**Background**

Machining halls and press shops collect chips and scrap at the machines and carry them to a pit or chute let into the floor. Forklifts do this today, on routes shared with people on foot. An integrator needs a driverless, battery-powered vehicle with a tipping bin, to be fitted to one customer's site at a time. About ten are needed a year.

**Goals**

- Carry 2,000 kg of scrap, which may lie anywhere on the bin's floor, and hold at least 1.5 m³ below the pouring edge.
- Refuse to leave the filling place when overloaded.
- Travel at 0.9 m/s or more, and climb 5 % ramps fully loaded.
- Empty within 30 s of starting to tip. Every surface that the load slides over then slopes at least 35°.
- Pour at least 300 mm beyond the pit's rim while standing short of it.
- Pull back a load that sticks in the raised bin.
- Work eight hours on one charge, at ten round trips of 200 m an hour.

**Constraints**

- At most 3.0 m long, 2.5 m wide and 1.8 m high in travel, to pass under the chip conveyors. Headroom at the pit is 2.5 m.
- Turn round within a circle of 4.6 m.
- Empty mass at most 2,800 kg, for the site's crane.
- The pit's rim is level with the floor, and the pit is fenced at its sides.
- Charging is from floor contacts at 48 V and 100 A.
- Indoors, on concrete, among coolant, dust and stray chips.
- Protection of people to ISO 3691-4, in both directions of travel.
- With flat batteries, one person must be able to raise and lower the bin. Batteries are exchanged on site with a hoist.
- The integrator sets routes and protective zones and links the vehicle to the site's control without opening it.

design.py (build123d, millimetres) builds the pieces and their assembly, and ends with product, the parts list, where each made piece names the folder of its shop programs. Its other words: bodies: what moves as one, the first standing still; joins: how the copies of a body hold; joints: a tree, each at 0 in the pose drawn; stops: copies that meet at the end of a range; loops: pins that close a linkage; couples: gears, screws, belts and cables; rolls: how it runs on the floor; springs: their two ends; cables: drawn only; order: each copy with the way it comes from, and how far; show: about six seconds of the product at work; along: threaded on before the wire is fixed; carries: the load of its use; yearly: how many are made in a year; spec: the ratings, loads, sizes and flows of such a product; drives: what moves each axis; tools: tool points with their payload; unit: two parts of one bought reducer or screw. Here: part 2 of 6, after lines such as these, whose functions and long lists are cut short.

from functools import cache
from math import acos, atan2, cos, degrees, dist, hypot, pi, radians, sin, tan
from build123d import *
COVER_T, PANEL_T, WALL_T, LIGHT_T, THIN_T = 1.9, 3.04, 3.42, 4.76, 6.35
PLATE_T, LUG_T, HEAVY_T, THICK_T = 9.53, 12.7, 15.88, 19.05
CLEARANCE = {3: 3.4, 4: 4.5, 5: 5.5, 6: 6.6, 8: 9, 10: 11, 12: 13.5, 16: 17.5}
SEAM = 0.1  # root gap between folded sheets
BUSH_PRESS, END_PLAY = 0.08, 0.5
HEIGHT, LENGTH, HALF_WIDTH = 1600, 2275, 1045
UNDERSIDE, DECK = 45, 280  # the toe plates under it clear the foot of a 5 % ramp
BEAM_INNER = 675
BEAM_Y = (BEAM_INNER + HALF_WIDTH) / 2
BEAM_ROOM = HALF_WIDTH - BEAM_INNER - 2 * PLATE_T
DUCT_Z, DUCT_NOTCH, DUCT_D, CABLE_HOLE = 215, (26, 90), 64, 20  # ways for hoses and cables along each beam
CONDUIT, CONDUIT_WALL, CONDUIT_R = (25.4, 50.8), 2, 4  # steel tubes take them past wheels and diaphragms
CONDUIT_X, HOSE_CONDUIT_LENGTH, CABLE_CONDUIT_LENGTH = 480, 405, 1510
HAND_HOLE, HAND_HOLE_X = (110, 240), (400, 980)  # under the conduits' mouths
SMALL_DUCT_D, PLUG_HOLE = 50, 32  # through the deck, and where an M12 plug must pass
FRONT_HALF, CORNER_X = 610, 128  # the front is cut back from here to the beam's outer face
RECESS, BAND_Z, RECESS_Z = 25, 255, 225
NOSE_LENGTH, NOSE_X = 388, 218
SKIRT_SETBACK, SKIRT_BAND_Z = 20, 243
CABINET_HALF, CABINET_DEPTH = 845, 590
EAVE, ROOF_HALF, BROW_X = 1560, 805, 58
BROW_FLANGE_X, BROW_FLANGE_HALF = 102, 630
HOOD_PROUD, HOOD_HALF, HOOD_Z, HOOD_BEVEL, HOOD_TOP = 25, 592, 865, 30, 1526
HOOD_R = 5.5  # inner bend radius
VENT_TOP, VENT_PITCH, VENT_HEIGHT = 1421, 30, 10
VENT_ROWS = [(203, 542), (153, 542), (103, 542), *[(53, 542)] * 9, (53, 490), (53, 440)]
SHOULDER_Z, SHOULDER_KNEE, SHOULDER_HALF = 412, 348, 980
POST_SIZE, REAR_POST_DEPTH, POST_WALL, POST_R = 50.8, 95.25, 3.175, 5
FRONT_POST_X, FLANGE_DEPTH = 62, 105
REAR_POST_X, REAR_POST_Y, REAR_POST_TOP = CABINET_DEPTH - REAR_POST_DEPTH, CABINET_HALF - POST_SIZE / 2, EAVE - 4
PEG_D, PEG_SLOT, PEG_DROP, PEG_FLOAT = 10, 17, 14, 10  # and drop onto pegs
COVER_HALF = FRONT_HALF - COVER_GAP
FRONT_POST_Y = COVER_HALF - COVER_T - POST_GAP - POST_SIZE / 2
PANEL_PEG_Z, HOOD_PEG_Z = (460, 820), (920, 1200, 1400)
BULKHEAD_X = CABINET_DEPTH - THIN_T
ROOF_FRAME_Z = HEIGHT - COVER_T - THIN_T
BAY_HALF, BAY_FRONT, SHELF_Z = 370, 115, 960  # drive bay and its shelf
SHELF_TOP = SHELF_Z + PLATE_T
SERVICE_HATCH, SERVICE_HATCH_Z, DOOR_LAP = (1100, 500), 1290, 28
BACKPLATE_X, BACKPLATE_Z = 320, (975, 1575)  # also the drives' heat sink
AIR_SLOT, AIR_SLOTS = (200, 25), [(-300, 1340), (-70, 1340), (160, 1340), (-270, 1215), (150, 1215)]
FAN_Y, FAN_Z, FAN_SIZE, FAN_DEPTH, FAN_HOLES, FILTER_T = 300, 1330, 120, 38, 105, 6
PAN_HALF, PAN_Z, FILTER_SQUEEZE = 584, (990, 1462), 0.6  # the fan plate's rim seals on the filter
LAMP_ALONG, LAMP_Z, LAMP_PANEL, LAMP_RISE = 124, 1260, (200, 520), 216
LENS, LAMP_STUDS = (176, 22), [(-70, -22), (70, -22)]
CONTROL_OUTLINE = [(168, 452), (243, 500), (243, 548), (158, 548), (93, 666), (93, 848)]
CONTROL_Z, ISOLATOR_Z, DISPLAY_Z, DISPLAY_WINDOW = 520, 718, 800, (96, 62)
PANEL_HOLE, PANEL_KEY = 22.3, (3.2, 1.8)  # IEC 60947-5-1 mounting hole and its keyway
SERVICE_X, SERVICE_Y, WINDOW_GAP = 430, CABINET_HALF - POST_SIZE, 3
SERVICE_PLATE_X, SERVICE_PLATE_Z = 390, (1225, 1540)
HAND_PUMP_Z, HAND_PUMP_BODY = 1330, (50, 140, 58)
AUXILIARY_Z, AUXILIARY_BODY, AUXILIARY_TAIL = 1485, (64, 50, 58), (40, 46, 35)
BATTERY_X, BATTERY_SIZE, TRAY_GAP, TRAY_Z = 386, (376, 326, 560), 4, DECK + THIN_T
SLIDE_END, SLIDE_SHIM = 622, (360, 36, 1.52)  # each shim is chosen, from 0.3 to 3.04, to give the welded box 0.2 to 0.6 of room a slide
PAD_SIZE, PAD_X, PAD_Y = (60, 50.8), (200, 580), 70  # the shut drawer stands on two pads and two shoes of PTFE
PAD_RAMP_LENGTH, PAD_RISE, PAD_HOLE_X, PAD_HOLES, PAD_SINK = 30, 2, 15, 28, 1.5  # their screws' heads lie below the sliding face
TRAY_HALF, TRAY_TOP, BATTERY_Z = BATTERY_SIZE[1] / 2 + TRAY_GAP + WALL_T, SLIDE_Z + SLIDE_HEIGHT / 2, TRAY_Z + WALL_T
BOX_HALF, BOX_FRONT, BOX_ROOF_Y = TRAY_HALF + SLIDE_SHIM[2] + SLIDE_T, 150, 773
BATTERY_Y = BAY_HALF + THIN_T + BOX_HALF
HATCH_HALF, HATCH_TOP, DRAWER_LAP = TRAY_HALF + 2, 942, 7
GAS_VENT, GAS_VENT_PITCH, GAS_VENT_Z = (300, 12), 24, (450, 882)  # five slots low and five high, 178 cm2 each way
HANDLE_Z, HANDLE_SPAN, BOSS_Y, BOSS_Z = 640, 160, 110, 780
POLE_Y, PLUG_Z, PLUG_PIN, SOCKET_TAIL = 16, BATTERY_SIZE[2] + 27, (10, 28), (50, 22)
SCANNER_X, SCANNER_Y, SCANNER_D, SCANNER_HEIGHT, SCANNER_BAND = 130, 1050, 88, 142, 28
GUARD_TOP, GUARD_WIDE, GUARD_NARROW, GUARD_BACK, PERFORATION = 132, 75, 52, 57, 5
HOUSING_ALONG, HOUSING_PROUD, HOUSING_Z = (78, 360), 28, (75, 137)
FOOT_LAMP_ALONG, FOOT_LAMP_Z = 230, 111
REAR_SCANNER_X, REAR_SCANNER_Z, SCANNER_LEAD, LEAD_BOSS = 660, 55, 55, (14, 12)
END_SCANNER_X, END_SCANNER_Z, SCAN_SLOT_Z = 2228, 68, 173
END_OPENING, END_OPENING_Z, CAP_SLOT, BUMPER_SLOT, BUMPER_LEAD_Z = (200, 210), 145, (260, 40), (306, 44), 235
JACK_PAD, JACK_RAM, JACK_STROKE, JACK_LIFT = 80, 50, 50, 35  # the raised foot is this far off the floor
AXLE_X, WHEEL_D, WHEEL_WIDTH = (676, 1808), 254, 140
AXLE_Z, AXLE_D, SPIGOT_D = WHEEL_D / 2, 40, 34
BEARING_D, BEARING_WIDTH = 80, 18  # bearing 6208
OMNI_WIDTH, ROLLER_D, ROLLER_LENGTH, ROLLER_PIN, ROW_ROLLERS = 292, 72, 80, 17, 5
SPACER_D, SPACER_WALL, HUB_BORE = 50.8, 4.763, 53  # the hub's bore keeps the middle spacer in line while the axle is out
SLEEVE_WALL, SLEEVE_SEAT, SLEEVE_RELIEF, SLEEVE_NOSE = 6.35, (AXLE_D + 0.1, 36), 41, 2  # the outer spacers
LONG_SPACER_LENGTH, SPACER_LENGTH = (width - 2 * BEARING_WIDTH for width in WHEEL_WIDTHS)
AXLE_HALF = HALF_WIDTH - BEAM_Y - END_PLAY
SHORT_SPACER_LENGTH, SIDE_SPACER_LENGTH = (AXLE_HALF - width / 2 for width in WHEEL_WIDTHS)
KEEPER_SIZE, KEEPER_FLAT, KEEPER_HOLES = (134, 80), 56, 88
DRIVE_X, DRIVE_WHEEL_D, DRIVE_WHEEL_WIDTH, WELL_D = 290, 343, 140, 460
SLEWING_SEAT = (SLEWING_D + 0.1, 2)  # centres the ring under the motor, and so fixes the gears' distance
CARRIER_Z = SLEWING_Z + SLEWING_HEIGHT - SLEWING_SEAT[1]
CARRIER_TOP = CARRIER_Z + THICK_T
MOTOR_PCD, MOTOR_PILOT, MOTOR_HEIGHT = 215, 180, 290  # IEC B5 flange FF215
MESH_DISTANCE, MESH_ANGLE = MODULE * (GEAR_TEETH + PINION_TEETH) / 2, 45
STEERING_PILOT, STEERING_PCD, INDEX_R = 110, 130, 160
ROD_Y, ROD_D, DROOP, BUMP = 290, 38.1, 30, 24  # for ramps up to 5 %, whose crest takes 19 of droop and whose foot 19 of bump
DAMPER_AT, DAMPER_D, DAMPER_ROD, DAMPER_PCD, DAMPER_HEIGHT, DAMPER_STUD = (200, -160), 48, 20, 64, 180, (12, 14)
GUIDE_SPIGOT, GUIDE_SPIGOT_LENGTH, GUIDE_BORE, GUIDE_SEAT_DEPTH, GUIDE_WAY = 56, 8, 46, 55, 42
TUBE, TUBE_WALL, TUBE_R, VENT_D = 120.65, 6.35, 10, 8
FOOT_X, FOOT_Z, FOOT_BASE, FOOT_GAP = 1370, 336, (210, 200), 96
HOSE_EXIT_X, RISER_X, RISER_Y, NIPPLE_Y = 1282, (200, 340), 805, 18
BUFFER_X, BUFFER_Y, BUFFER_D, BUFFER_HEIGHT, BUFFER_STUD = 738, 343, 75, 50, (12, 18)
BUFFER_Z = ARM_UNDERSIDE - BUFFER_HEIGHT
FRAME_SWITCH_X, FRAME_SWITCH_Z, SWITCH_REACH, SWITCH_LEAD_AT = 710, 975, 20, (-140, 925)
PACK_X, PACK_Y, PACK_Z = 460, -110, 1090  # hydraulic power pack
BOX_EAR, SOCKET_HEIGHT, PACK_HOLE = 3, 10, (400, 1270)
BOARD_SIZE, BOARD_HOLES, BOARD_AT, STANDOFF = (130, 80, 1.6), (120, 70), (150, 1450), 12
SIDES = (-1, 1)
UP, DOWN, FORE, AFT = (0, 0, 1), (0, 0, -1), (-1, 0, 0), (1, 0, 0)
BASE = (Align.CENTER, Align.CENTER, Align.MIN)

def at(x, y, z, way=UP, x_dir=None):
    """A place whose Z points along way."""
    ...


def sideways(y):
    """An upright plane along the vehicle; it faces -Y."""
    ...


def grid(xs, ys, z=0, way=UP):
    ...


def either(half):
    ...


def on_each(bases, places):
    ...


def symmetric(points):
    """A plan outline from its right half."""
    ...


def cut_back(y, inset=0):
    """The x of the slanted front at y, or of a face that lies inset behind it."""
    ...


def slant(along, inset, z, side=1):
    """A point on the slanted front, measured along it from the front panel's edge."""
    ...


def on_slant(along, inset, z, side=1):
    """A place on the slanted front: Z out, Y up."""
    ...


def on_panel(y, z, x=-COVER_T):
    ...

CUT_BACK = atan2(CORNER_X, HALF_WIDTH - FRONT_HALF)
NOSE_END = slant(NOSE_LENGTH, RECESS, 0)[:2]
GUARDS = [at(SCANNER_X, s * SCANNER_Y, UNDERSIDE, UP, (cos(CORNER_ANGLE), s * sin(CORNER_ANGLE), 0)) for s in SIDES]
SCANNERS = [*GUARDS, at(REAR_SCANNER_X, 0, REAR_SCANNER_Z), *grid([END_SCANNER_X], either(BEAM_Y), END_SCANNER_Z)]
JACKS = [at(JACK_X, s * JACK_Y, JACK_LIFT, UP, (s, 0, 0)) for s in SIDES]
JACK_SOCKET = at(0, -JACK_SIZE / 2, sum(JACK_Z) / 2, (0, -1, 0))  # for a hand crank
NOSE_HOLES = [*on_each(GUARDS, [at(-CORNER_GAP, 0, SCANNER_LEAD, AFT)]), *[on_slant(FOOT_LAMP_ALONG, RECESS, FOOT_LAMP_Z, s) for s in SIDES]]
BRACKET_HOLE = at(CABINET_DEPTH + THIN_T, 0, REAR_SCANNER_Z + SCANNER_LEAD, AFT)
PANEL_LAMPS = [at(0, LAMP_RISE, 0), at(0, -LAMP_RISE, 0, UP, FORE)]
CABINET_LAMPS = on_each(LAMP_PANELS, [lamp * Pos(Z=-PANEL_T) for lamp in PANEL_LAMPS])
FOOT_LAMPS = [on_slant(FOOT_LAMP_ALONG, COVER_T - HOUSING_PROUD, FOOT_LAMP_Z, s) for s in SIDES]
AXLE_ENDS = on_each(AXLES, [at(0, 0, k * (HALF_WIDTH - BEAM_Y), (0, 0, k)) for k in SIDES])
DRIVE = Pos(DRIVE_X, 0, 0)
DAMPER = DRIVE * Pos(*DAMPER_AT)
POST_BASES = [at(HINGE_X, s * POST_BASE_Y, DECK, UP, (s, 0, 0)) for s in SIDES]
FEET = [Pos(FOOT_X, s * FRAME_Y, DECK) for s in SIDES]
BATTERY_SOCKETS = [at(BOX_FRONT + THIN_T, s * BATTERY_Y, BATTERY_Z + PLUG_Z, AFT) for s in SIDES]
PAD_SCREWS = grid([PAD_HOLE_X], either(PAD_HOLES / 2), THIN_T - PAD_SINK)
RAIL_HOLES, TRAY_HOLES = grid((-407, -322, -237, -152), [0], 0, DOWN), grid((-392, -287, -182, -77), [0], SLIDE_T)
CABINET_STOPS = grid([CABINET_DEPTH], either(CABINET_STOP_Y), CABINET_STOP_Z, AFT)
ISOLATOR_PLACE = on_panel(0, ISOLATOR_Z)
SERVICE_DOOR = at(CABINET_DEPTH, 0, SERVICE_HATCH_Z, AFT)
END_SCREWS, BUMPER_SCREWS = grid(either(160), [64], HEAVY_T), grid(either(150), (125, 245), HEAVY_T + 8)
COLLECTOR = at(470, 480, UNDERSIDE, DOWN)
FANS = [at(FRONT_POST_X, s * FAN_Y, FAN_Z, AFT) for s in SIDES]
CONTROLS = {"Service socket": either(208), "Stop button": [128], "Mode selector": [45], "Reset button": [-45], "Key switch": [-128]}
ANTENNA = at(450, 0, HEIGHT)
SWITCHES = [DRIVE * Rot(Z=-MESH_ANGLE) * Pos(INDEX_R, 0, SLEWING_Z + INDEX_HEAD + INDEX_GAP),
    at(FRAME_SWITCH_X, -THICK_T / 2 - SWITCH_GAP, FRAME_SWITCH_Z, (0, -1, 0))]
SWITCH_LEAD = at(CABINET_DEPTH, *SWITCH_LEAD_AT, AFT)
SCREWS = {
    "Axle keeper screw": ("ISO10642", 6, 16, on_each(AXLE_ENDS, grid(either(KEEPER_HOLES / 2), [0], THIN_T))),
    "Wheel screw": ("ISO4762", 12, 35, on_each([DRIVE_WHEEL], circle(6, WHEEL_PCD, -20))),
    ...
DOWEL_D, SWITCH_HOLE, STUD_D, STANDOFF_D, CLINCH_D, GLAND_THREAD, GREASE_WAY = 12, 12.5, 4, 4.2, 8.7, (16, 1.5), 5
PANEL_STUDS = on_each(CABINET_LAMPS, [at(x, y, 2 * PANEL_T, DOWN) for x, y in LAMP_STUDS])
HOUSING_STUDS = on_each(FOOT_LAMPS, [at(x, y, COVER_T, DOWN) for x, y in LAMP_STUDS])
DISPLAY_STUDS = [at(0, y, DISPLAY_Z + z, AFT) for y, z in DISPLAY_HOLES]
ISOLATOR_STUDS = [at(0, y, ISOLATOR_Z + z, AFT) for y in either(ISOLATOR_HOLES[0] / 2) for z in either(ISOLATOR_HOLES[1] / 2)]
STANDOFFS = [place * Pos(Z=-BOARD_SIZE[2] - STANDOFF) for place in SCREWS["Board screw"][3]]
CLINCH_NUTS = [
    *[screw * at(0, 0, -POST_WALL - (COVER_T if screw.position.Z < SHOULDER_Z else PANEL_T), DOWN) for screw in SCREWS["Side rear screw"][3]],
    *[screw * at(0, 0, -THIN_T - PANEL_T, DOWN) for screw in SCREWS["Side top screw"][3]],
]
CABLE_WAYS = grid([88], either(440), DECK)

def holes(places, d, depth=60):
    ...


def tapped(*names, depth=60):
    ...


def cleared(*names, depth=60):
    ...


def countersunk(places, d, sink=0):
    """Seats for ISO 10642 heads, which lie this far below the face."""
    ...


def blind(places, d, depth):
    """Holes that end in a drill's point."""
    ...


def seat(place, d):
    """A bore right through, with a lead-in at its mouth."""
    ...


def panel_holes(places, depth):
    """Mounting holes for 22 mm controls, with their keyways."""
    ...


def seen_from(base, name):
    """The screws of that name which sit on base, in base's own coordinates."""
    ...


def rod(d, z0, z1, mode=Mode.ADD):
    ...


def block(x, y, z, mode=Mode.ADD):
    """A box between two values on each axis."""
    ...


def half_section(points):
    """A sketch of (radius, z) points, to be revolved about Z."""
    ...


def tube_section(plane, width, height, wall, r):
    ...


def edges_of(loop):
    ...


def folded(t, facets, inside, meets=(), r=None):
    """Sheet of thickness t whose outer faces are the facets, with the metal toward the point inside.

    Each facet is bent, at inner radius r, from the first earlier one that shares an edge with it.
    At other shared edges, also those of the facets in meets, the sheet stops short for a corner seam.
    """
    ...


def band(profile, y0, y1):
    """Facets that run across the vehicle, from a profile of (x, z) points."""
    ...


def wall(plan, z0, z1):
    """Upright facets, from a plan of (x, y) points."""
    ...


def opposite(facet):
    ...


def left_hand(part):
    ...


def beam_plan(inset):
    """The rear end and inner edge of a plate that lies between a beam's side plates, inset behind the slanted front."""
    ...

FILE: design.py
def make_beam_bottom():
    inset = RECESS + WALL_T + SEAM
    with BuildPart() as bottom:
        with BuildSketch(Plane.XY.offset(UNDERSIDE)):
            Polygon(*beam_plan(inset), slant(NOSE_LENGTH - 0.9, inset, 0)[:2], (NOSE_X - 5.9, BEAM_Y + BEAM_ROOM / 2), align=None)
            for x, width in zip(AXLE_X, (OMNI_WIDTH + 10, 250)):  # wheel wells
                with Locations((x, BEAM_Y)):
                    RectangleRounded(WHEEL_D + 26, width, 20, mode=Mode.SUBTRACT)
            with Locations(*[(x, BEAM_Y) for x in HAND_HOLE_X]):
                RectangleRounded(*HAND_HOLE, 40, mode=Mode.SUBTRACT)
        extrude(amount=THIN_T)
        holes(JACKS, JACK_PAD + 10)
        tapped("Toe screw")
    return bottom.part


def make_beam_outer_plate():
    with BuildPart() as plate:
        with BuildSketch(sideways(HALF_WIDTH)):
            Polygon((NOSE_X + 1.4, UNDERSIDE), (LENGTH, UNDERSIDE), (LENGTH, DECK), (CORNER_X + 4, DECK), (NOSE_X + 1.4, RECESS_Z + 1.6), align=None)
        extrude(amount=PLATE_T)
        holes(AXLE_ENDS, SPACER_D + 0.3)
        tapped("Axle keeper screw")
    return plate.part


def make_beam_inner_plate():
    with BuildPart() as plate:
        block((cut_back(BEAM_INNER + PLATE_T, RECESS + WALL_T + SEAM), LENGTH), (BEAM_INNER, BEAM_INNER + PLATE_T), (UNDERSIDE, DECK))
        holes(AXLE_ENDS, SPACER_D + 0.3)
        cleared("Jack screw")
        holes(on_each(JACKS, [JACK_SOCKET * Pos(Z=PLATE_T)]), CABLE_HOLE)  # the way to the jack's crank socket
        tapped("Axle keeper screw")
    return plate.part


def beam_section():
    """The inside of a beam, with its corners cut for the seams."""
    with BuildSketch() as section:
        with Locations((0, (UNDERSIDE + THIN_T + DECK - PLATE_T) / 2)):
            Rectangle(BEAM_ROOM, DECK - PLATE_T - UNDERSIDE - THIN_T)
        chamfer(section.vertices(), 8)
    return section.sketch


def make_diaphragm():
    with BuildPart() as plate:
        with BuildSketch():
            add(beam_section())
            with Locations(*[(y, DECK - PLATE_T) for y in either(BEAM_ROOM / 2)]):
                RectangleRounded(2 * DUCT_NOTCH[0], 2 * DUCT_NOTCH[1], 10, mode=Mode.SUBTRACT)
        extrude(amount=-PLATE_T)
    return plate.part


def conduit(length):
    """Its long corners are rounded."""
    with BuildPart() as duct:
        extrude(tube_section(Plane.YZ, *CONDUIT, CONDUIT_WALL, CONDUIT_R), amount=length)
    return duct.part


def make_hose_conduit():
    return conduit(HOSE_CONDUIT_LENGTH)


def make_cable_conduit():
    return conduit(CABLE_CONDUIT_LENGTH)


def make_beam_end_plate():  # jack and scanner go in through it
    with BuildPart() as plate:
        with BuildSketch():
            add(beam_section())
            with Locations((0, END_OPENING_Z)):
                RectangleRounded(*END_OPENING, 8, mode=Mode.SUBTRACT)
        extrude(amount=-PLATE_T)
        holes([*END_SCREWS, *BUMPER_SCREWS], 8)
    return plate.part


def make_foot_pad():  # tapped doubler under the beam top
    with BuildPart() as pad:
        with BuildSketch():
            RectangleRounded(FOOT_BASE[0] - 10, FOOT_BASE[1], 10)
            with Locations((HOSE_EXIT_X - FOOT_X - 30, 0)):
                SlotCenterToCenter(60, DUCT_D + 6, mode=Mode.SUBTRACT)
        extrude(amount=THICK_T)
        holes(seen_from(FEET[1], "Foot screw"), 12)
    return pad.part


def make_post_pad():  # tapped doubler under the beam top
    with BuildPart() as pad:
        with BuildSketch():
            RectangleRounded(200, 156, 10)
            Circle(CABLE_HOLE / 2, mode=Mode.SUBTRACT)
        extrude(amount=THICK_T)
        holes(seen_from(POST_BASES[1], "Post screw"), 12)
    return pad.part


def make_deck():
    inset = WALL_T + SEAM
    with BuildPart() as deck:
        with BuildSketch(Plane.XY.offset(DECK)):
            Polygon(*symmetric([(cut_back(FRONT_HALF, inset) + 1, FRONT_HALF), (cut_back(BEAM_INNER, inset), BEAM_INNER),
                (BULKHEAD_X, BEAM_INNER)]), align=None)
            with Locations((DRIVE_X, 0)):
                Circle(WELL_D / 2, mode=Mode.SUBTRACT)
        extrude(amount=-HEAVY_T)
        holes(CABLE_WAYS, SMALL_DUCT_D)
        holes([DAMPER * Pos(Z=DECK)], DAMPER_STUD[0])
        cleared("Rod foot screw")
        tapped("Sill screw", "Pad screw")
    return deck.part


def make_floor():
    inset = RECESS + WALL_T + SEAM
    with BuildPart() as floor:
        with BuildSketch(Plane.XY.offset(UNDERSIDE)):
            Polygon(*symmetric([(cut_back(FRONT_HALF, inset), FRONT_HALF), (cut_back(BEAM_INNER, inset), BEAM_INNER), (BULKHEAD_X, BEAM_INNER)]), align=None)
            with Locations((DRIVE_X + 6, 0)):
                Circle(WELL_D / 2 - 5, mode=Mode.SUBTRACT)
            with Locations(*[(DRIVE_X, y) for y in either(ROD_Y)]):  # the way to the guide rods' screws
                Circle(25, mode=Mode.SUBTRACT)
        extrude(amount=THIN_T)
        holes([COLLECTOR], 60)
        tapped("Skirt screw", "Collector screw")
    return floor.part


def make_front_plate():
    x = SKIRT_SETBACK + COVER_T + 0.5
    with BuildPart() as plate:
        block((x, x + THICK_T), either(FRONT_HALF - 1), (UNDERSIDE + THIN_T, DECK - HEAVY_T))
    return plate.part


def make_bulkhead():
    post = CABINET_HALF - POST_SIZE
    right = [(BEAM_INNER, UNDERSIDE), (BEAM_INNER, DECK), (post, DECK), (post, REAR_POST_TOP), (CABINET_HALF - 1, REAR_POST_TOP),
        (ROOF_HALF - 3, HEIGHT - COVER_T)]
    with BuildPart() as bulkhead:
        with BuildSketch(Plane.YZ.offset(BULKHEAD_X)):
            Polygon(*right, *[(-y, z) for y, z in reversed(right)], align=None)
            with Locations(*[(y, DECK) for y in either(BATTERY_Y)]):  # battery hatches, wider where the slides pass
                Rectangle(2 * HATCH_HALF, HATCH_TOP - DECK, align=(Align.CENTER, Align.MIN), mode=Mode.SUBTRACT)
                Rectangle(2 * BOX_HALF + 1, TRAY_TOP + 2 - DECK, align=(Align.CENTER, Align.MIN), mode=Mode.SUBTRACT)
            with Locations((0, SERVICE_HATCH_Z)):
                RectangleRounded(*SERVICE_HATCH, 20, mode=Mode.SUBTRACT)
        extrude(amount=THIN_T)
        holes([BRACKET_HOLE, SWITCH_LEAD], PLUG_HOLE)
        panel_holes(CABINET_STOPS, 10)
        tapped("Latch screw", "Service door screw", "Bracket screw")
    return bulkhead.part


def nose_facets():
    """The recessed face, the undercut and band above it, the corner face."""
    start = FRONT_HALF + 1.5
    edge = lambda inset, z: (cut_back(start, inset), start, z)
    peak, inner, outer = Vector(CORNER_X, HALF_WIDTH, DECK), Vector(*NOSE_END, RECESS_Z), Vector(NOSE_X, HALF_WIDTH, RECESS_Z)
    normal, level = (inner - peak).cross(outer - peak), Vector(CORNER_X, HALF_WIDTH, BAND_Z)
    way = Vector(sin(CUT_BACK), cos(CUT_BACK), 0)
    knee = level + way * ((peak - level).dot(normal) / way.dot(normal))
    return [
        [edge(RECESS, UNDERSIDE), (*NOSE_END, UNDERSIDE), inner, edge(RECESS, RECESS_Z)],
        [edge(RECESS, RECESS_Z), inner, knee, edge(0, BAND_Z)],
        [edge(0, BAND_Z), knee, peak, edge(0, DECK)],
        [(*NOSE_END, UNDERSIDE), (NOSE_X, HALF_WIDTH, UNDERSIDE), outer, inner],
        [peak, outer, inner, knee],
    ], [[peak, outer, (NOSE_X, HALF_WIDTH, UNDERSIDE), (LENGTH, HALF_WIDTH, DECK)]]


def make_nose_right():
    facets, side = nose_facets()
    with BuildPart() as nose:
        add(folded(WALL_T, facets[:4], (300, 800, 300), facets[4:] + side, r=4))
        holes(NOSE_HOLES, PLUG_HOLE, 12)
    return nose.part


def make_nose_left():
    return left_hand(make_nose_right())


def gusset_plane():
    peak, outer, inner, _ = nose_facets()[0][4]
    return Plane(inner, outer - inner, (outer - inner).cross(peak - inner))


def make_corner_gusset():
    facets, side = nose_facets()
    with BuildPart() as gusset:
        add(folded(WALL_T, facets[4:], (300, 800, 300), facets[:4] + side))
    return gusset.part


def gusset_places():
    """The left gusset is the right one turned over."""
    middle = gusset_plane().offset(WALL_T / 2 * (1 if gusset_plane().z_dir.Z > 0 else -1))
    origin, x_dir, z_dir = opposite([tuple(middle.origin), tuple(middle.x_dir), tuple(-middle.z_dir)])
    return [Location(Plane(origin, x_dir, z_dir)) * Location(middle).inverse(), Location()]


def make_front_post_right():
    with BuildPart() as post:
        extrude(tube_section(Plane((FRONT_POST_X + POST_SIZE / 2, FRONT_POST_Y, DECK)), POST_SIZE, POST_SIZE, TUBE_WALL, TUBE_R), amount=ROOF_FRAME_Z - DECK)
        tapped("Cover peg", "Backplate screw", "Fan plate screw", depth=16)
    return post.part


def make_front_post_left():
    return left_hand(make_front_post_right())


def make_rear_post_right():
    with BuildPart() as post:
        extrude(tube_section(Plane((REAR_POST_X + REAR_POST_DEPTH / 2, REAR_POST_Y, DECK)), REAR_POST_DEPTH, POST_SIZE, POST_WALL, POST_R),
            amount=REAR_POST_TOP - DECK)
        cleared("Side rear screw", depth=12)
        holes([place * Pos(Z=REAR_POST_DEPTH) for place in SCREWS["Side rear screw"][3]], 13, 12)  # the way to these screws
    return post.part


def make_rear_post_left():
    return left_hand(make_rear_post_right())


def make_service_plate():  # carries the hand pump and the auxiliary socket
    with BuildPart() as plate:
        block((SERVICE_PLATE_X, BULKHEAD_X), (SERVICE_Y - PLATE_T, SERVICE_Y), SERVICE_PLATE_Z)
        with BuildSketch(sideways(SERVICE_Y)):
            with Locations((SERVICE_X, HAND_PUMP_Z)):
                SlotCenterToCenter(4 * NIPPLE_Y, 30, rotation=90)
            with Locations((SERVICE_X, AUXILIARY_Z)):
                Rectangle(AUXILIARY_TAIL[0] + 1, AUXILIARY_TAIL[1] + 1)
        extrude(amount=PLATE_T, mode=Mode.SUBTRACT)
        tapped("Hand pump screw", "Auxiliary screw")
    return plate.part


def make_bay_wall_right():  # inner side and roof of the battery box
    x0, x1 = BAY_FRONT, BULKHEAD_X
    facets = [[(x0, BAY_HALF, DECK), (x1, BAY_HALF, DECK), (x1, BAY_HALF, SHELF_Z), (x0, BAY_HALF, SHELF_Z)],
        *band([(x0, SHELF_Z), (x1, SHELF_Z)], BAY_HALF, BOX_ROOF_Y)]
    with BuildPart() as bay:
        add(folded(THIN_T, facets, (BATTERY_X, BATTERY_Y, 600), r=8))
        tapped("Shelf screw")
        cleared("Rail screw", depth=10)
    return bay.part


def make_bay_wall_left():
    return left_hand(make_bay_wall_right())


def make_battery_wall_right():  # front and outer side of the battery box, which is open only to the outside air
    inner, outer, top, ease = BAY_HALF + THIN_T, BATTERY_Y + BOX_HALF + THIN_T, SHELF_Z - THIN_T, 8
    front = [(BOX_FRONT, y, z) for y, z in ((inner, DECK), (outer, DECK), (outer, top), (inner + ease, top), (inner, top - ease))]
    with BuildPart() as box:
        add(folded(THIN_T, [*wall([(BOX_FRONT, outer), (BULKHEAD_X, outer)], DECK, top), front], (BATTERY_X, BATTERY_Y, 600), r=8))
        with Locations(BATTERY_SOCKETS[1]):
            Box(SOCKET_TAIL[0] + 1, SOCKET_TAIL[0] + 1, 4 * THIN_T, mode=Mode.SUBTRACT)
        tapped("Socket screw", depth=15)
        cleared("Rail screw", depth=10)
    return box.part


def make_battery_wall_left():
    return left_hand(make_battery_wall_right())


def make_roof_frame():
    with BuildPart() as frame:
        with BuildSketch(Plane.XY.offset(ROOF_FRAME_Z)):
            Polygon(*symmetric([(FRONT_POST_X + 2, 640), (104, ROOF_HALF - 10), (BULKHEAD_X, ROOF_HALF - 10)]), align=None)
            with Locations((360, 0)):
                RectangleRounded(340, 1390, 30, mode=Mode.SUBTRACT)
        extrude(amount=THIN_T)
        tapped("Roof screw", "Brow screw")
        countersunk(SCREWS["Side top screw"][3], 6)
    return frame.part


def make_rest_bracket():  # carries a buffer under the frame's front tube
    top = BUFFER_Z - THICK_T
    with BuildPart() as bracket:
        with BuildSketch(sideways(THICK_T / 2)):
            Polygon((CABINET_DEPTH, top), (BUFFER_X + 30, top), (BUFFER_X + 30, top - 50), (CABINET_DEPTH, top - 240), align=None)
            with Locations((CABINET_DEPTH + 65, top - 60)):  # for a shackle: the vehicle is slung and towed from here and by its hinge posts
                Circle(20, mode=Mode.SUBTRACT)
        extrude(amount=THICK_T)
    return bracket.part


def make_buffer_seat():
    with BuildPart() as plate:
        with BuildSketch():
            RectangleRounded(BUFFER_D + 5, BUFFER_D + 5, 15)
        extrude(amount=-THICK_T)
        Hole(BUFFER_STUD[0] / 2)
    return plate.part


def make_switch_bracket():  # z = 0 is the switch's sensing face
    with BuildPart() as bracket:
        block((CABINET_DEPTH - FRAME_SWITCH_X, 18), either(22), (SWITCH_REACH, SWITCH_REACH + THIN_T))
        Hole(SWITCH_HOLE / 2)
    return bracket.part


# Covers

EAVE_FRONT = HOOD_TOP + (HEIGHT - HOOD_TOP) * HOOD_PROUD / (HOOD_PROUD + BROW_X)
BROW_HALF = HOOD_HALF + (FRONT_HALF - HOOD_HALF) * (HOOD_PROUD + BROW_X) / HOOD_PROUD
CABINET_MIDDLE = (300, 0, 1000)


def roof_facets():
    """The top, then the side and corner bevels."""
    a, b, d = Vector(0, FRONT_HALF, EAVE_FRONT), Vector(cut_back(CABINET_HALF), CABINET_HALF, EAVE), Vector(BROW_X, BROW_HALF, HEIGHT)
    level = (b - a) - (d - a) * ((b - a).Z / (d - a).Z)
    c = d + level * ((ROOF_HALF - d.Y) / level.Y)
    top = [(x, y, HEIGHT) for x, y in symmetric([(BROW_FLANGE_X, BROW_FLANGE_HALF), (d.X, d.Y), (c.X, c.Y), (CABINET_DEPTH, ROOF_HALF)])]
    side, corner = [b, (CABINET_DEPTH, CABINET_HALF, EAVE), (CABINET_DEPTH, ROOF_HALF, HEIGHT), c], [a, b, c, d]
    return [top, side, opposite(side), corner, opposite(corner)]


def brow_facets():
    low, high, flange = (-HOOD_PROUD, HOOD_HALF, HOOD_TOP), (BROW_X, BROW_HALF, HEIGHT), (BROW_FLANGE_X, BROW_FLANGE_HALF, HEIGHT)
    return [[low, high, *opposite([high, low])], [high, flange, *opposite([flange, high])]]


def side_facets():
    """The side and the slanted front, their two flanges, and a tab under the roof frame."""
    foot, corner, tab = SHOULDER_Z + 0.3, (cut_back(CABINET_HALF), CABINET_HALF), (FRONT_POST_X + 8, FLANGE_DEPTH)
    flange = [(0, foot), (FLANGE_DEPTH, foot), (FLANGE_DEPTH, ROOF_FRAME_Z), (tab[0], ROOF_FRAME_Z), (tab[0], EAVE_FRONT - 5), (0, EAVE_FRONT - 5)]
    return [
        *wall([corner, (REAR_POST_X, CABINET_HALF)], foot, EAVE),
        [(0, FRONT_HALF, foot), (*corner, foot), (*corner, EAVE), (0, FRONT_HALF, EAVE_FRONT)],
        *wall([(REAR_POST_X, CABINET_HALF), (REAR_POST_X, CABINET_HALF - 45)], foot, REAR_POST_TOP),
        [(x, FRONT_HALF, z) for x, z in flange],
        *band([(x, ROOF_FRAME_Z) for x in tab], FRONT_HALF, FRONT_HALF + 38),
    ]


def make_roof():
    sides = side_facets()[:2]
    with BuildPart() as roof:
        add(folded(COVER_T, roof_facets(), CABINET_MIDDLE, [*brow_facets(), *sides, *map(opposite, sides)]))
        cleared("Roof screw")
        holes([ANTENNA], PANEL_HOLE)
    return roof.part


def make_brow():
    with BuildPart() as brow:
        add(folded(COVER_T, brow_facets(), CABINET_MIDDLE, roof_facets()))
        cleared("Brow screw")
    return brow.part


def lens_slots(places):
    with Locations(*places):
        Box(LENS[0] + 0.6, LENS[1] + 0.6, 16, mode=Mode.SUBTRACT)


def side_panel():
    with BuildPart() as panel:
        add(folded(PANEL_T, side_facets(), (250, 720, 1000), roof_facets()))
        lens_slots(CABINET_LAMPS[2:])
        holes(PANEL_STUDS, CLEARANCE[4], 10)
        with BuildSketch(sideways(FRONT_HALF)):  # the pegs locate its front edge
            with Locations(*[(FRONT_POST_X + POST_SIZE / 2, z) for z in (*PANEL_PEG_Z, *HOOD_PEG_Z)]):
                SlotCenterToCenter(PEG_FLOAT, PEG_SLOT + 1, rotation=90)
        extrude(amount=-PANEL_T, mode=Mode.SUBTRACT)
        holes(CLINCH_NUTS, CLINCH_D, 4)
    return panel.part


def make_side_panel_right():
    with BuildPart() as panel:
        add(side_panel())
        with BuildSketch(sideways(CABINET_HALF)):  # windows for the hand pump and the auxiliary socket
            for z, (width, height, _) in ((HAND_PUMP_Z, HAND_PUMP_BODY), (AUXILIARY_Z, AUXILIARY_BODY)):
                with Locations((SERVICE_X, z)):
                    RectangleRounded(width + 2 * WINDOW_GAP, height + 2 * WINDOW_GAP, WINDOW_GAP)
        extrude(amount=PANEL_T, mode=Mode.SUBTRACT)
    return panel.part


def make_side_panel_left():
    return left_hand(side_panel())


def peg_slots(heights, play):
    """L-shaped slots in both flanges: lift the cover, then draw it forward."""
    x = FRONT_POST_X + POST_SIZE / 2
    with BuildSketch(Plane.XZ) as slots:
        for z in heights:
            top = z + play - (PEG_SLOT - CAP_HEAD[PEG_D]) / 2
            SlotCenterPoint((x, top - PEG_DROP / 2), (x, top), PEG_SLOT)
            SlotCenterPoint((FLANGE_DEPTH, top - PEG_DROP), (x, top - PEG_DROP), PEG_SLOT)
    return slots.sketch


def make_hood():
    x, foot, top = -HOOD_PROUD, HOOD_Z + 1, HOOD_TOP - 2
    low, high = (x, HOOD_HALF, HOOD_Z + HOOD_BEVEL), (x, HOOD_HALF, top)
    edge_low, edge_high = (0, COVER_HALF, foot), (0, COVER_HALF, top + EAVE_FRONT - HOOD_TOP - 1)
    bevel, flange = [low, edge_low, edge_high, high], [edge_low, (FLANGE_DEPTH, COVER_HALF, foot), (FLANGE_DEPTH, *edge_high[1:]), edge_high]
    facets = [[low, high, *opposite([high, low])], bevel, opposite(bevel), [low, edge_low, *opposite([edge_low, low])], flange, opposite(flange)]
    with BuildPart() as hood:
        add(folded(COVER_T, facets, (300, 0, 1200), r=HOOD_R))
        with BuildSketch(Plane.YZ.offset(x)):
            for row, (inner, outer) in enumerate(VENT_ROWS):
                with Locations(*[(y, VENT_TOP - row * VENT_PITCH) for y in either((inner + outer) / 2)]):
                    SlotOverall(outer - inner, VENT_HEIGHT)
        extrude(amount=COVER_T, mode=Mode.SUBTRACT)
        extrude(peg_slots(HOOD_PEG_Z, 0), amount=FRONT_HALF, both=True, mode=Mode.SUBTRACT)
    return hood.part


def control_openings():
    holes([ISOLATOR_PLACE], PANEL_HOLE, 6)
    panel_holes([on_panel(y, CONTROL_Z) for ys in CONTROLS.values() for y in ys], 6)
    with Locations(on_panel(0, DISPLAY_Z)):
        Box(*DISPLAY_WINDOW, 12, mode=Mode.SUBTRACT)


def make_front_panel():
    foot = DECK + COVER_T
    face, *flanges = wall([(0, -COVER_HALF), (0, COVER_HALF), (FLANGE_DEPTH, COVER_HALF)], foot, HOOD_Z)
    flange = [(x, y, max(z, foot + 8)) for x, y, z in flanges[0]]
    with BuildPart() as panel:
        add(folded(COVER_T, [face, flange, opposite(flange), *band([(0, foot), (45, foot)], *either(FRONT_HALF - 8))], (300, 0, 600)))
        control_openings()
        holes([*DISPLAY_STUDS, *ISOLATOR_STUDS], STUD_D, 6)
        cleared("Control screw", "Sill screw", depth=8)
        extrude(peg_slots(PANEL_PEG_Z, END_PLAY), amount=FRONT_HALF, both=True, mode=Mode.SUBTRACT)
    return panel.part


def make_skirt():
    top, bottom = DECK + COVER_T, UNDERSIDE - COVER_T
    profile = [(45, top), (0, top), (0, SKIRT_BAND_Z), (SKIRT_SETBACK, RECESS_Z + 3), (SKIRT_SETBACK, bottom), (72, bottom)]
    with BuildPart() as skirt:
        add(folded(COVER_T, band(profile, *either(FRONT_HALF)), (100, 0, 260)))
        cleared("Sill screw", "Skirt screw", depth=8)
    return skirt.part


def make_control_plate():
    with BuildPart() as plate:
        with BuildSketch(Plane.YZ) as outline:
            Polygon(*CONTROL_OUTLINE, *[(-y, z) for y, z in reversed(CONTROL_OUTLINE)], align=None)
            fillet(outline.vertices(), 6)
            with Locations((0, 481)):  # label window
                RectangleRounded(64, 20, 2, mode=Mode.SUBTRACT)
        extrude(amount=-COVER_T)
        control_openings()
        cleared("Control screw", depth=6)
    return plate.part


def make_lamp_panel():
    with BuildPart() as panel:
        with BuildSketch():
            RectangleRounded(*LAMP_PANEL, 18)
        extrude(amount=PANEL_T)
        lens_slots(PANEL_LAMPS)
        holes(on_each(PANEL_LAMPS, [Pos(x, y) for x, y in LAMP_STUDS]), STUD_D)
    return panel.part


def shoulder_facets():
    """Side, front and rear walls with the foot, then the bevel and the top."""
    front = lambda y, z: (cut_back(y), y, z)
    rear = lambda y, z: (REAR_POST_X, y, z)
    outline = lambda place, inner: [place(inner, DECK), place(HALF_WIDTH, DECK), place(HALF_WIDTH, SHOULDER_KNEE), place(SHOULDER_HALF, SHOULDER_Z),
        place(inner, SHOULDER_Z)]
    strip = lambda a, b: [front(*a), rear(*a), rear(*b), front(*b)]
    walls = [strip((HALF_WIDTH, DECK), (HALF_WIDTH, SHOULDER_KNEE)), outline(front, FRONT_HALF + 1.5), outline(rear, CABINET_HALF - 45)]
    foot = [slant(100, 0, DECK), slant(210, 0, DECK), slant(210, 42, DECK), slant(100, 42, DECK)]
    return [*walls, foot], [strip((HALF_WIDTH, SHOULDER_KNEE), (SHOULDER_HALF, SHOULDER_Z)),
        strip((SHOULDER_HALF, SHOULDER_Z), (CABINET_HALF + 0.5, SHOULDER_Z))]


def make_shoulder_right():
    walls, top = shoulder_facets()
    with BuildPart() as shoulder:
        add(folded(COVER_T, walls, (300, 900, 330), top))
        cleared("Shoulder foot screw", depth=6)
        holes(CLINCH_NUTS, CLINCH_D, 4)
    return shoulder.part


def make_shoulder_left():
    return left_hand(make_shoulder_right())


def make_shoulder_top_right():
    walls, top = shoulder_facets()
    with BuildPart() as shoulder:
        add(folded(COVER_T, top, (300, 900, 330), walls))
    return shoulder.part


def make_shoulder_top_left():
    return left_hand(make_shoulder_top_right())


def make_battery_door():  # the drawer's front, narrower where the slides pass it
    right = [(TRAY_HALF - 1, TRAY_Z - 2), (TRAY_HALF - 1, TRAY_TOP + 3), (HATCH_HALF + DRAWER_LAP, TRAY_TOP + 3), (HATCH_HALF + DRAWER_LAP, HATCH_TOP + DRAWER_LAP)]
    with BuildPart() as door:
        with BuildSketch() as outline:
            Polygon(*right, *[(-y, z) for y, z in reversed(right)], align=None)
            fillet(outline.vertices(), 3)
            with Locations(*[(0, z) for z in GAS_VENT_Z]):  # vents for the charging gas
                with GridLocations(0, GAS_VENT_PITCH, 1, 5):
                    SlotOverall(*GAS_VENT, mode=Mode.SUBTRACT)
        extrude(amount=PANEL_T)
        holes(grid(either(BOSS_Y), [BOSS_Z]), CLEARANCE[10])
        holes(grid(either(HANDLE_SPAN / 2), [HANDLE_Z]), CLEARANCE[6])
    return door.part

def make_battery_tray():
    front = BATTERY_X - BATTERY_SIZE[0] / 2 - TRAY_GAP - WALL_T
    floor = band([(front, TRAY_Z), (CABINET_DEPTH, TRAY_Z)], *either(TRAY_HALF))
    sides = wall([(CABINET_DEPTH, -TRAY_HALF), (front, -TRAY_HALF), (front, TRAY_HALF), (CABINET_DEPTH, TRAY_HALF)], TRAY_Z, TRAY_TOP)
    with BuildPart() as tray:
        add(folded(WALL_T, floor + sides, (BATTERY_X, 0, TRAY_TOP), r=TRAY_GAP))
        holes([Pos(Y=-BATTERY_Y) * place for place in SCREWS["Tray screw"][3]], CLEARANCE[6], 8)
        holes([Pos(Y=-BATTERY_Y) * place for place in SCREWS["Shoe screw"][3]], SCREWS["Shoe screw"][1])
    return tray.part


def make_slide_shim():  # between tray and slide; z = 0 lies on the slide
    places = [(place.position.X, 0) for place in TRAY_HOLES]
    with BuildPart() as shim:
        with BuildSketch():
            with Locations(((places[0][0] + places[-1][0]) / 2, 0)):
                RectangleRounded(*SLIDE_SHIM[:2], 3)
            with Locations(*places):
                Circle(CLEARANCE[6] / 2, mode=Mode.SUBTRACT)
        extrude(amount=SLIDE_SHIM[2])
    return shim.part


def drawer_pad():
    """Its ramp takes the drawer's weight off the slides over the last of the travel."""
    length, width = PAD_SIZE
    with BuildPart() as pad:
        with BuildSketch(Plane.XZ):
            Polygon((0, 0), (length, 0), (length, THIN_T - PAD_RISE), (length - PAD_RAMP_LENGTH, THIN_T), (0, THIN_T), align=None)
        extrude(amount=width / 2, both=True)
        countersunk(PAD_SCREWS, SCREWS["Pad screw"][1], PAD_SINK)
    return pad.part


def make_deck_pad():
    return drawer_pad()


def make_tray_shoe():
    return drawer_pad()


def make_service_door():
    with BuildPart() as door:
        with BuildSketch():
            RectangleRounded(SERVICE_HATCH[0] + 2 * DOOR_LAP, SERVICE_HATCH[1] + 2 * DOOR_LAP, 8)
            with Locations((0, 120)):  # cooling air outlet
                with GridLocations(500, VENT_PITCH, 2, 7):
                    SlotOverall(420, 8, mode=Mode.SUBTRACT)
        extrude(amount=COVER_T)
        holes([SERVICE_DOOR.inverse() * place for place in SCREWS["Service door screw"][3]], CLEARANCE[6])
    return door.part


def make_end_cap():
    with BuildPart() as cap:
        with BuildSketch():
            with Locations((0, (UNDERSIDE + DECK) / 2)):
                RectangleRounded(HALF_WIDTH - BEAM_INNER, DECK - UNDERSIDE - 1, 3)
            with Locations((0, SCAN_SLOT_Z)):
                RectangleRounded(*CAP_SLOT, 8, mode=Mode.SUBTRACT)
        extrude(amount=HEAVY_T)
        holes([at(0, BUMPER_LEAD_Z, 0)], CABLE_HOLE)
        holes([*END_SCREWS, *BUMPER_SCREWS], CLEARANCE[8])
    return cap.part


def make_scanner_shelf():  # inside the end cap
    with BuildPart() as shelf:
        block((-SCANNER_D / 2, LENGTH - END_SCANNER_X), either(SCANNER_D / 2), (-THIN_T, 0))
        holes(seen_from(SCANNERS[3], "Scanner screw"), CLEARANCE[5])
    return shelf.part


# Scanner corners


def guard_plan(half):
    """Five sides of an octagon, the first and last drawn on to the chassis."""
    corner = half * tan(pi / 8)
    return [(-GUARD_BACK, -half), (corner, -half), (half, -corner), (half, corner), (corner, half), (-GUARD_BACK, half)]


def make_scanner_guard():
    height = GUARD_TOP - UNDERSIDE - 0.4
    low, high = guard_plan(GUARD_NARROW), guard_plan(GUARD_WIDE)
    facets = [[(*low[k], 0), (*low[k + 1], 0), (*high[k + 1], height), (*high[k], height)] for k in (2, 1, 3, 0, 4)]
    with BuildPart() as guard:
        add(folded(COVER_T, facets, (0, 0, height)))
        lean = atan2(GUARD_WIDE - GUARD_NARROW, height)
        for angle in (-90, -45, 0, 45, 90):  # perforation
            face = Rot(Z=angle) * at((GUARD_WIDE + GUARD_NARROW) / 2, 0, height / 2, (cos(lean), 0, -sin(lean)))
            holes([face * Pos(10 * (k - (2 - row % 2) / 2), 9 * (row - 4)) for row in range(9) for k in range(3 - row % 2)], PERFORATION, 4)
    return guard.part


def make_guard_collar():
    with BuildPart() as collar:
        with BuildSketch():
            Polygon(*guard_plan(GUARD_WIDE), align=None)
            Circle(SCANNER_D / 2 + 2, mode=Mode.SUBTRACT)
            Rectangle(GUARD_WIDE, LEAD_BOSS[0] + 4, align=(Align.MAX, Align.CENTER), mode=Mode.SUBTRACT)  # passes the scanner's lead
        extrude(amount=PANEL_T)
    return collar.part


def make_toe_plate():
    guard = [(GUARDS[1] * Pos(x, y)).position for x, y in guard_plan(GUARD_NARROW + 1)[-2::-1]]
    lip = [slant(along, inset, 0)[:2] for along, inset in ((400, 110), (HOUSING_ALONG[0] - 28, 110), (HOUSING_ALONG[0] - 28, -HOUSING_PROUD - 5),
        (408, -HOUSING_PROUD - 5))]
    with BuildPart() as plate:
        with BuildSketch(Plane.XY.offset(UNDERSIDE)):
            Polygon(*lip, *[(p.X, p.Y) for p in guard], align=None)
        extrude(amount=-THIN_T)
        cleared("Toe screw", "Scanner screw")
    return plate.part


def make_light_housing_right():
    (u0, u1), (z0, z1), front, back = HOUSING_ALONG, HOUSING_Z, -HOUSING_PROUD, RECESS - 0.5
    strip = lambda a, b, start=u0 + 4: [slant(start, *a), slant(u1, *a), slant(u1, *b), slant(start, *b)]
    cheek = [slant(u0, front + 5, z1), slant(u0, back, z1), slant(u0 - 22, back, UNDERSIDE + 0.5), slant(u0 - 22, front, UNDERSIDE + 0.5)]
    facets = [strip((front, z1), (back, z1), u0), strip((front, z1), (front, z0)), strip((front, z0), (back - 6, UNDERSIDE + 0.1)), cheek]
    with BuildPart() as housing:
        add(folded(COVER_T, facets, slant(200, back, 100)))
        lens_slots(FOOT_LAMPS[1:])
        holes(HOUSING_STUDS, STUD_D, 4)
        undercut = on_slant(FOOT_LAMP_ALONG, (front + back - 6) / 2, (z0 + UNDERSIDE) / 2) * Rot(X=degrees(atan2(back - 6 - front, z0 - UNDERSIDE - 0.1)))
        with BuildSketch(Plane(undercut)):
            SlotOverall(LENS[0], 16)
        extrude(amount=4, both=True, mode=Mode.SUBTRACT)
    return housing.part


def make_light_housing_left():
    return left_hand(make_light_housing_right())


def make_scanner_bracket():
    foot = REAR_SCANNER_Z - THIN_T
    with BuildPart() as bracket:
        add(folded(THIN_T, band([(REAR_SCANNER_X + 50, foot), (CABINET_DEPTH, foot), (CABINET_DEPTH, 145)], -80, 80), (REAR_SCANNER_X, 0, 100), r=8))
        holes([BRACKET_HOLE], PLUG_HOLE, 10)
        cleared("Bracket screw", "Scanner screw", depth=10)
    return bracket.part


# Inside the cabinet


def make_shelf():  # steadies the guide rods, but carries none of the springs' force
    with BuildPart() as shelf:
        block((BAY_FRONT, BULKHEAD_X - 8), either(430), (SHELF_Z, SHELF_TOP))
        holes(SCREWS["Rod head screw"][3], 32)
        cleared("Shelf screw", "Spring cap screw")
        tapped("Pack screw")
    return shelf.part


def make_drip_tray():  # its corners are welded up, and the pack's feet are bedded in sealant over the holes
    x0, x1, half, rim = PACK_X - 118, PACK_X + 118, 390, SHELF_TOP + 18
    floor, ends = band([(x0, SHELF_TOP), (x1, SHELF_TOP)], -half, half), wall([(x0, -half), (x1, -half), (x1, half), (x0, half), (x0, -half)], SHELF_TOP, rim)
    with BuildPart() as tray:
        add(folded(COVER_T, floor + ends, (PACK_X, 0, rim)))
        cleared("Pack screw")
    return tray.part


def make_backplate():
    half, front = FRONT_POST_Y - POST_SIZE / 2, FRONT_POST_X + 6
    left, back, right = wall([(front, -half), (BACKPLATE_X, -half), (BACKPLATE_X, half), (front, half)], *BACKPLATE_Z)
    with BuildPart() as plate:
        add(folded(THIN_T, [back, left, right], (200, 0, 1200), r=8))
        with BuildSketch(Plane.YZ.offset(BACKPLATE_X)):  # the cooling air goes on to the service door
            with Locations(*AIR_SLOTS):
                SlotOverall(*AIR_SLOT)
        extrude(amount=-THIN_T, mode=Mode.SUBTRACT)
        holes([at(BACKPLATE_X, *PACK_HOLE, AFT)], DUCT_D, 10)
        holes(STANDOFFS, STANDOFF_D, 10)
        tapped("Box screw", depth=10)
        cleared("Backplate screw", depth=10)
    return plate.part


FILTER_X = COVER_T - HOOD_PROUD, COVER_T - HOOD_PROUD + FILTER_T


def make_fan_plate():  # a pan, so that the fans draw only through the filter
    back = [(FRONT_POST_X, y, z) for y, z in ((-PAN_HALF, PAN_Z[0]), (PAN_HALF, PAN_Z[0]), (PAN_HALF, PAN_Z[1]), (-PAN_HALF, PAN_Z[1]))]
    rim = FILTER_X[1] - FILTER_SQUEEZE
    with BuildPart() as plate:
        add(folded(COVER_T, [back, *[[a, b, (rim, *b[1:]), (rim, *a[1:])] for a, b in edges_of(back)]], (0, 0, FAN_Z)))
        holes(FANS, FAN_SIZE - 4)
        cleared("Fan screw", "Fan plate screw")
    return plate.part


def make_filter_mat():
    with BuildPart() as mat:
        block(FILTER_X, either(PAN_HALF + 4), (PAN_Z[0] - 10, PAN_Z[1] + 10))
    return mat.part


def make_interface_board():
    with BuildPart() as board:
        Box(*BOARD_SIZE, align=BASE)
        with GridLocations(*BOARD_HOLES, 2, 2):
            Hole(1.6)
    return board.part


# Load wheels

# Turned profiles are (radius, z) points round the half section.
AXLE_END = [(AXLE_D / 2 - 0.01, AXLE_HALF - 1), (AXLE_D / 2 - 1, AXLE_HALF), (SPIGOT_D / 2, AXLE_HALF), (SPIGOT_D / 2, AXLE_HALF + 9),
    (SPIGOT_D / 2 - 1, AXLE_HALF + 10), (0, AXLE_HALF + 10)]
AXLE_PROFILE = [*[(r, -z) for r, z in reversed(AXLE_END)], *AXLE_END]
AXLE_PULLER = (8, 20)  # thread and depth


def make_axle():
    with BuildPart() as axle:
        revolve(half_section(AXLE_PROFILE), Axis.Z)
        blind([at(0, 0, k * AXLE_END[-1][1], (0, 0, k)) for k in SIDES], *AXLE_PULLER)
    return axle.part


def make_axle_keeper():
    long, high = KEEPER_SIZE[0] / 2, KEEPER_SIZE[1] / 2
    with BuildPart() as keeper:
        with BuildSketch() as outline:
            Polygon(*symmetric([(-KEEPER_FLAT / 2, high), (KEEPER_FLAT / 2, high), (long, 4)]), (-long, -4), (-long, 4), align=None)
            fillet(outline.vertices(), 5)
            Circle(SPIGOT_D / 2 + 0.15, mode=Mode.SUBTRACT)
        extrude(amount=THIN_T)
        countersunk(grid(either(KEEPER_HOLES / 2), [0], THIN_T), 6)
    return keeper.part


def tube(d, wall_t, length):
    with BuildPart() as piece:
        rod(d, 0, length)
        Hole(d / 2 - wall_t)
    return piece.part


def make_bearing_spacer():
    return tube(SPACER_D, SPACER_WALL, SPACER_LENGTH)


def axle_sleeve(length):
    """Goes in through the beam's side plate, over the axle's end, and carries it there."""
    with BuildPart() as sleeve:
        rod(SPACER_D, 0, length)
        chamfer(sleeve.edges().sort_by(Axis.Z)[0], SLEEVE_NOSE)
        seat(Pos(Z=length), SLEEVE_SEAT[0])
        rod(SLEEVE_RELIEF, 0, length - SLEEVE_SEAT[1], Mode.SUBTRACT)
    return sleeve.part


def make_side_spacer():
    return axle_sleeve(SIDE_SPACER_LENGTH)


def make_long_spacer():
    return tube(SPACER_D, SPACER_WALL, LONG_SPACER_LENGTH)


def make_short_spacer():
    return axle_sleeve(SHORT_SPACER_LENGTH)


def wheel_bore(width):
    """Two bearing seats, N7, whose shoulders touch only the outer rings, and the spacer's pilot between them."""
    shoulder = width / 2 - BEARING_WIDTH
    rod(HUB_BORE, -width, width, Mode.SUBTRACT)
    for d, start in ((BEARING_D - 8, shoulder - 2), (BEARING_D - 0.03, shoulder)):
        rod(d, start, width, Mode.SUBTRACT)
        rod(d, -width, -start, Mode.SUBTRACT)


def tyre_section(d, width, depth):
    return half_section([(d / 2 - depth, -width / 2), (d / 2 - 5, -width / 2), (d / 2, 6 - width / 2), (d / 2, width / 2 - 6), (d / 2 - 5, width / 2),
        (d / 2 - depth, width / 2)])


def make_load_wheel():
    rim, half = WHEEL_D / 2 - 22, WHEEL_WIDTH / 2
    side = [(0, half), (52, half), (56, 12), (rim - 16, 12), (rim - 12, half), (rim, half)]
    with BuildPart() as wheel:
        revolve(half_section([*side, *[(r, -z) for r, z in reversed(side)]]), Axis.Z)
        wheel_bore(WHEEL_WIDTH)
    return wheel.part


def make_load_tyre():
    with BuildPart() as tyre:
        revolve(tyre_section(WHEEL_D, WHEEL_WIDTH, 22), Axis.Z)
    return tyre.part


# Four staggered rows of rollers let the front axle slip sideways
ROLLER_ORBIT, ROLLER_STEP = (WHEEL_D - ROLLER_D) / 2, 360 / ROW_ROLLERS
ROLLER_END_R = (WHEEL_D**2 - ROLLER_LENGTH**2) ** 0.5 / 2 - ROLLER_ORBIT
ROLLER_ROWS = [Pos(Z=(k - 1.5) * OMNI_WIDTH / 4) * Rot(Z=90 + stagger * ROLLER_STEP) for k, stagger in enumerate((0, 0.5, 0.5, 0))]
ROLLERS = on_each(ROLLER_ROWS, [Rot(Z=k * ROLLER_STEP) * Pos(X=ROLLER_ORBIT) for k in range(ROW_ROLLERS)])


def make_omni_wheel():
    """The hub, with a star for each row that holds the rollers' pins."""
    foot, waist, end = ROLLER_ORBIT - ROLLER_D / 2 - 1, ROLLER_ORBIT - ROLLER_END_R - 1, ROLLER_LENGTH / 2 + END_PLAY
    with BuildSketch() as star:
        Circle(ROLLER_ORBIT + 24)
        with PolarLocations(0, ROW_ROLLERS):
            Polygon(*symmetric([(foot, 16), (waist, end), (WHEEL_D / 2, end)]), align=None, mode=Mode.SUBTRACT)
    with BuildPart() as wheel:
        Cylinder(foot - 1, OMNI_WIDTH)
        for row in ROLLER_ROWS:
            extrude(row * star.sketch, amount=26, both=True)
        with Locations(*[roller * Rot(X=90) for roller in ROLLERS]):
            Cylinder(ROLLER_PIN / 2, ROLLER_LENGTH + 10)
        wheel_bore(OMNI_WIDTH)
    return wheel.part


def make_omni_roller():
    bore, half = ROLLER_PIN / 2 + 0.05, ROLLER_LENGTH / 2
    with BuildPart() as roller:
        with BuildSketch():
            with BuildLine():
                Polyline((ROLLER_END_R, -half), (bore, -half), (bore, half), (ROLLER_END_R, half))
                ThreePointArc((ROLLER_END_R, half), (ROLLER_D / 2, 0), (ROLLER_END_R, -half))
            make_face()
        revolve(axis=Axis.Y)
    return roller.part


BALL_ORBIT, BALL_D = 30, 12


def make_bearing_inner():
    with BuildPart() as ring:
        rod(2 * BALL_ORBIT - 0.2, 0, BEARING_WIDTH)
        Hole(AXLE_D / 2)
        with Locations((0, 0, BEARING_WIDTH / 2)):
            Torus(BALL_ORBIT, BALL_D / 2 + 0.05, mode=Mode.SUBTRACT)
    return ring.part


def make_bearing_outer():
    with BuildPart() as ring:
        rod(BEARING_D, 0, BEARING_WIDTH)
        Hole(BALL_ORBIT)
        with Locations((0, 0, BEARING_WIDTH / 2)):
            Torus(BALL_ORBIT, BALL_D / 2)
    return ring.part


# Steer-drive unit

CARRIER_OUTLINE = symmetric([(-170, 120), (-62, ROD_Y + 64), (62, ROD_Y + 64), (250, 180)])
CARRIER_BORES = [(0, 0, MOTOR_PILOT), (MESH_DISTANCE * cos(radians(MESH_ANGLE)), MESH_DISTANCE * sin(radians(MESH_ANGLE)), STEERING_PILOT),
    *[(0, y, GUIDE_SPIGOT) for y in either(ROD_Y)]]


def make_carrier_plate():
    local = lambda *names: [DRIVE.inverse() * place for name in names for place in SCREWS[name][3]]
    with BuildPart() as plate:
        with BuildSketch(Plane.XY.offset(CARRIER_Z)) as outline:
            Polygon(*CARRIER_OUTLINE, align=None)
            fillet(outline.vertices(), 30)
        extrude(amount=THICK_T)
        for x, y, d in CARRIER_BORES:
            seat(Pos(x, y, CARRIER_TOP), d)
        rod(SLEWING_SEAT[0], CARRIER_Z, CARRIER_Z + SLEWING_SEAT[1], Mode.SUBTRACT)
        holes(local("Outer ring screw"), CLEARANCE[10])
        holes(local("Motor screw"), 12)
        holes([DRIVE.inverse() * SWITCHES[0]], SWITCH_HOLE)
        holes([Pos(*DAMPER_AT, CARRIER_TOP)], DAMPER_ROD + 4)
        holes(local("Steering screw", "Upper guide screw", "Lower guide screw", "Damper screw"), 8)
    return plate.part
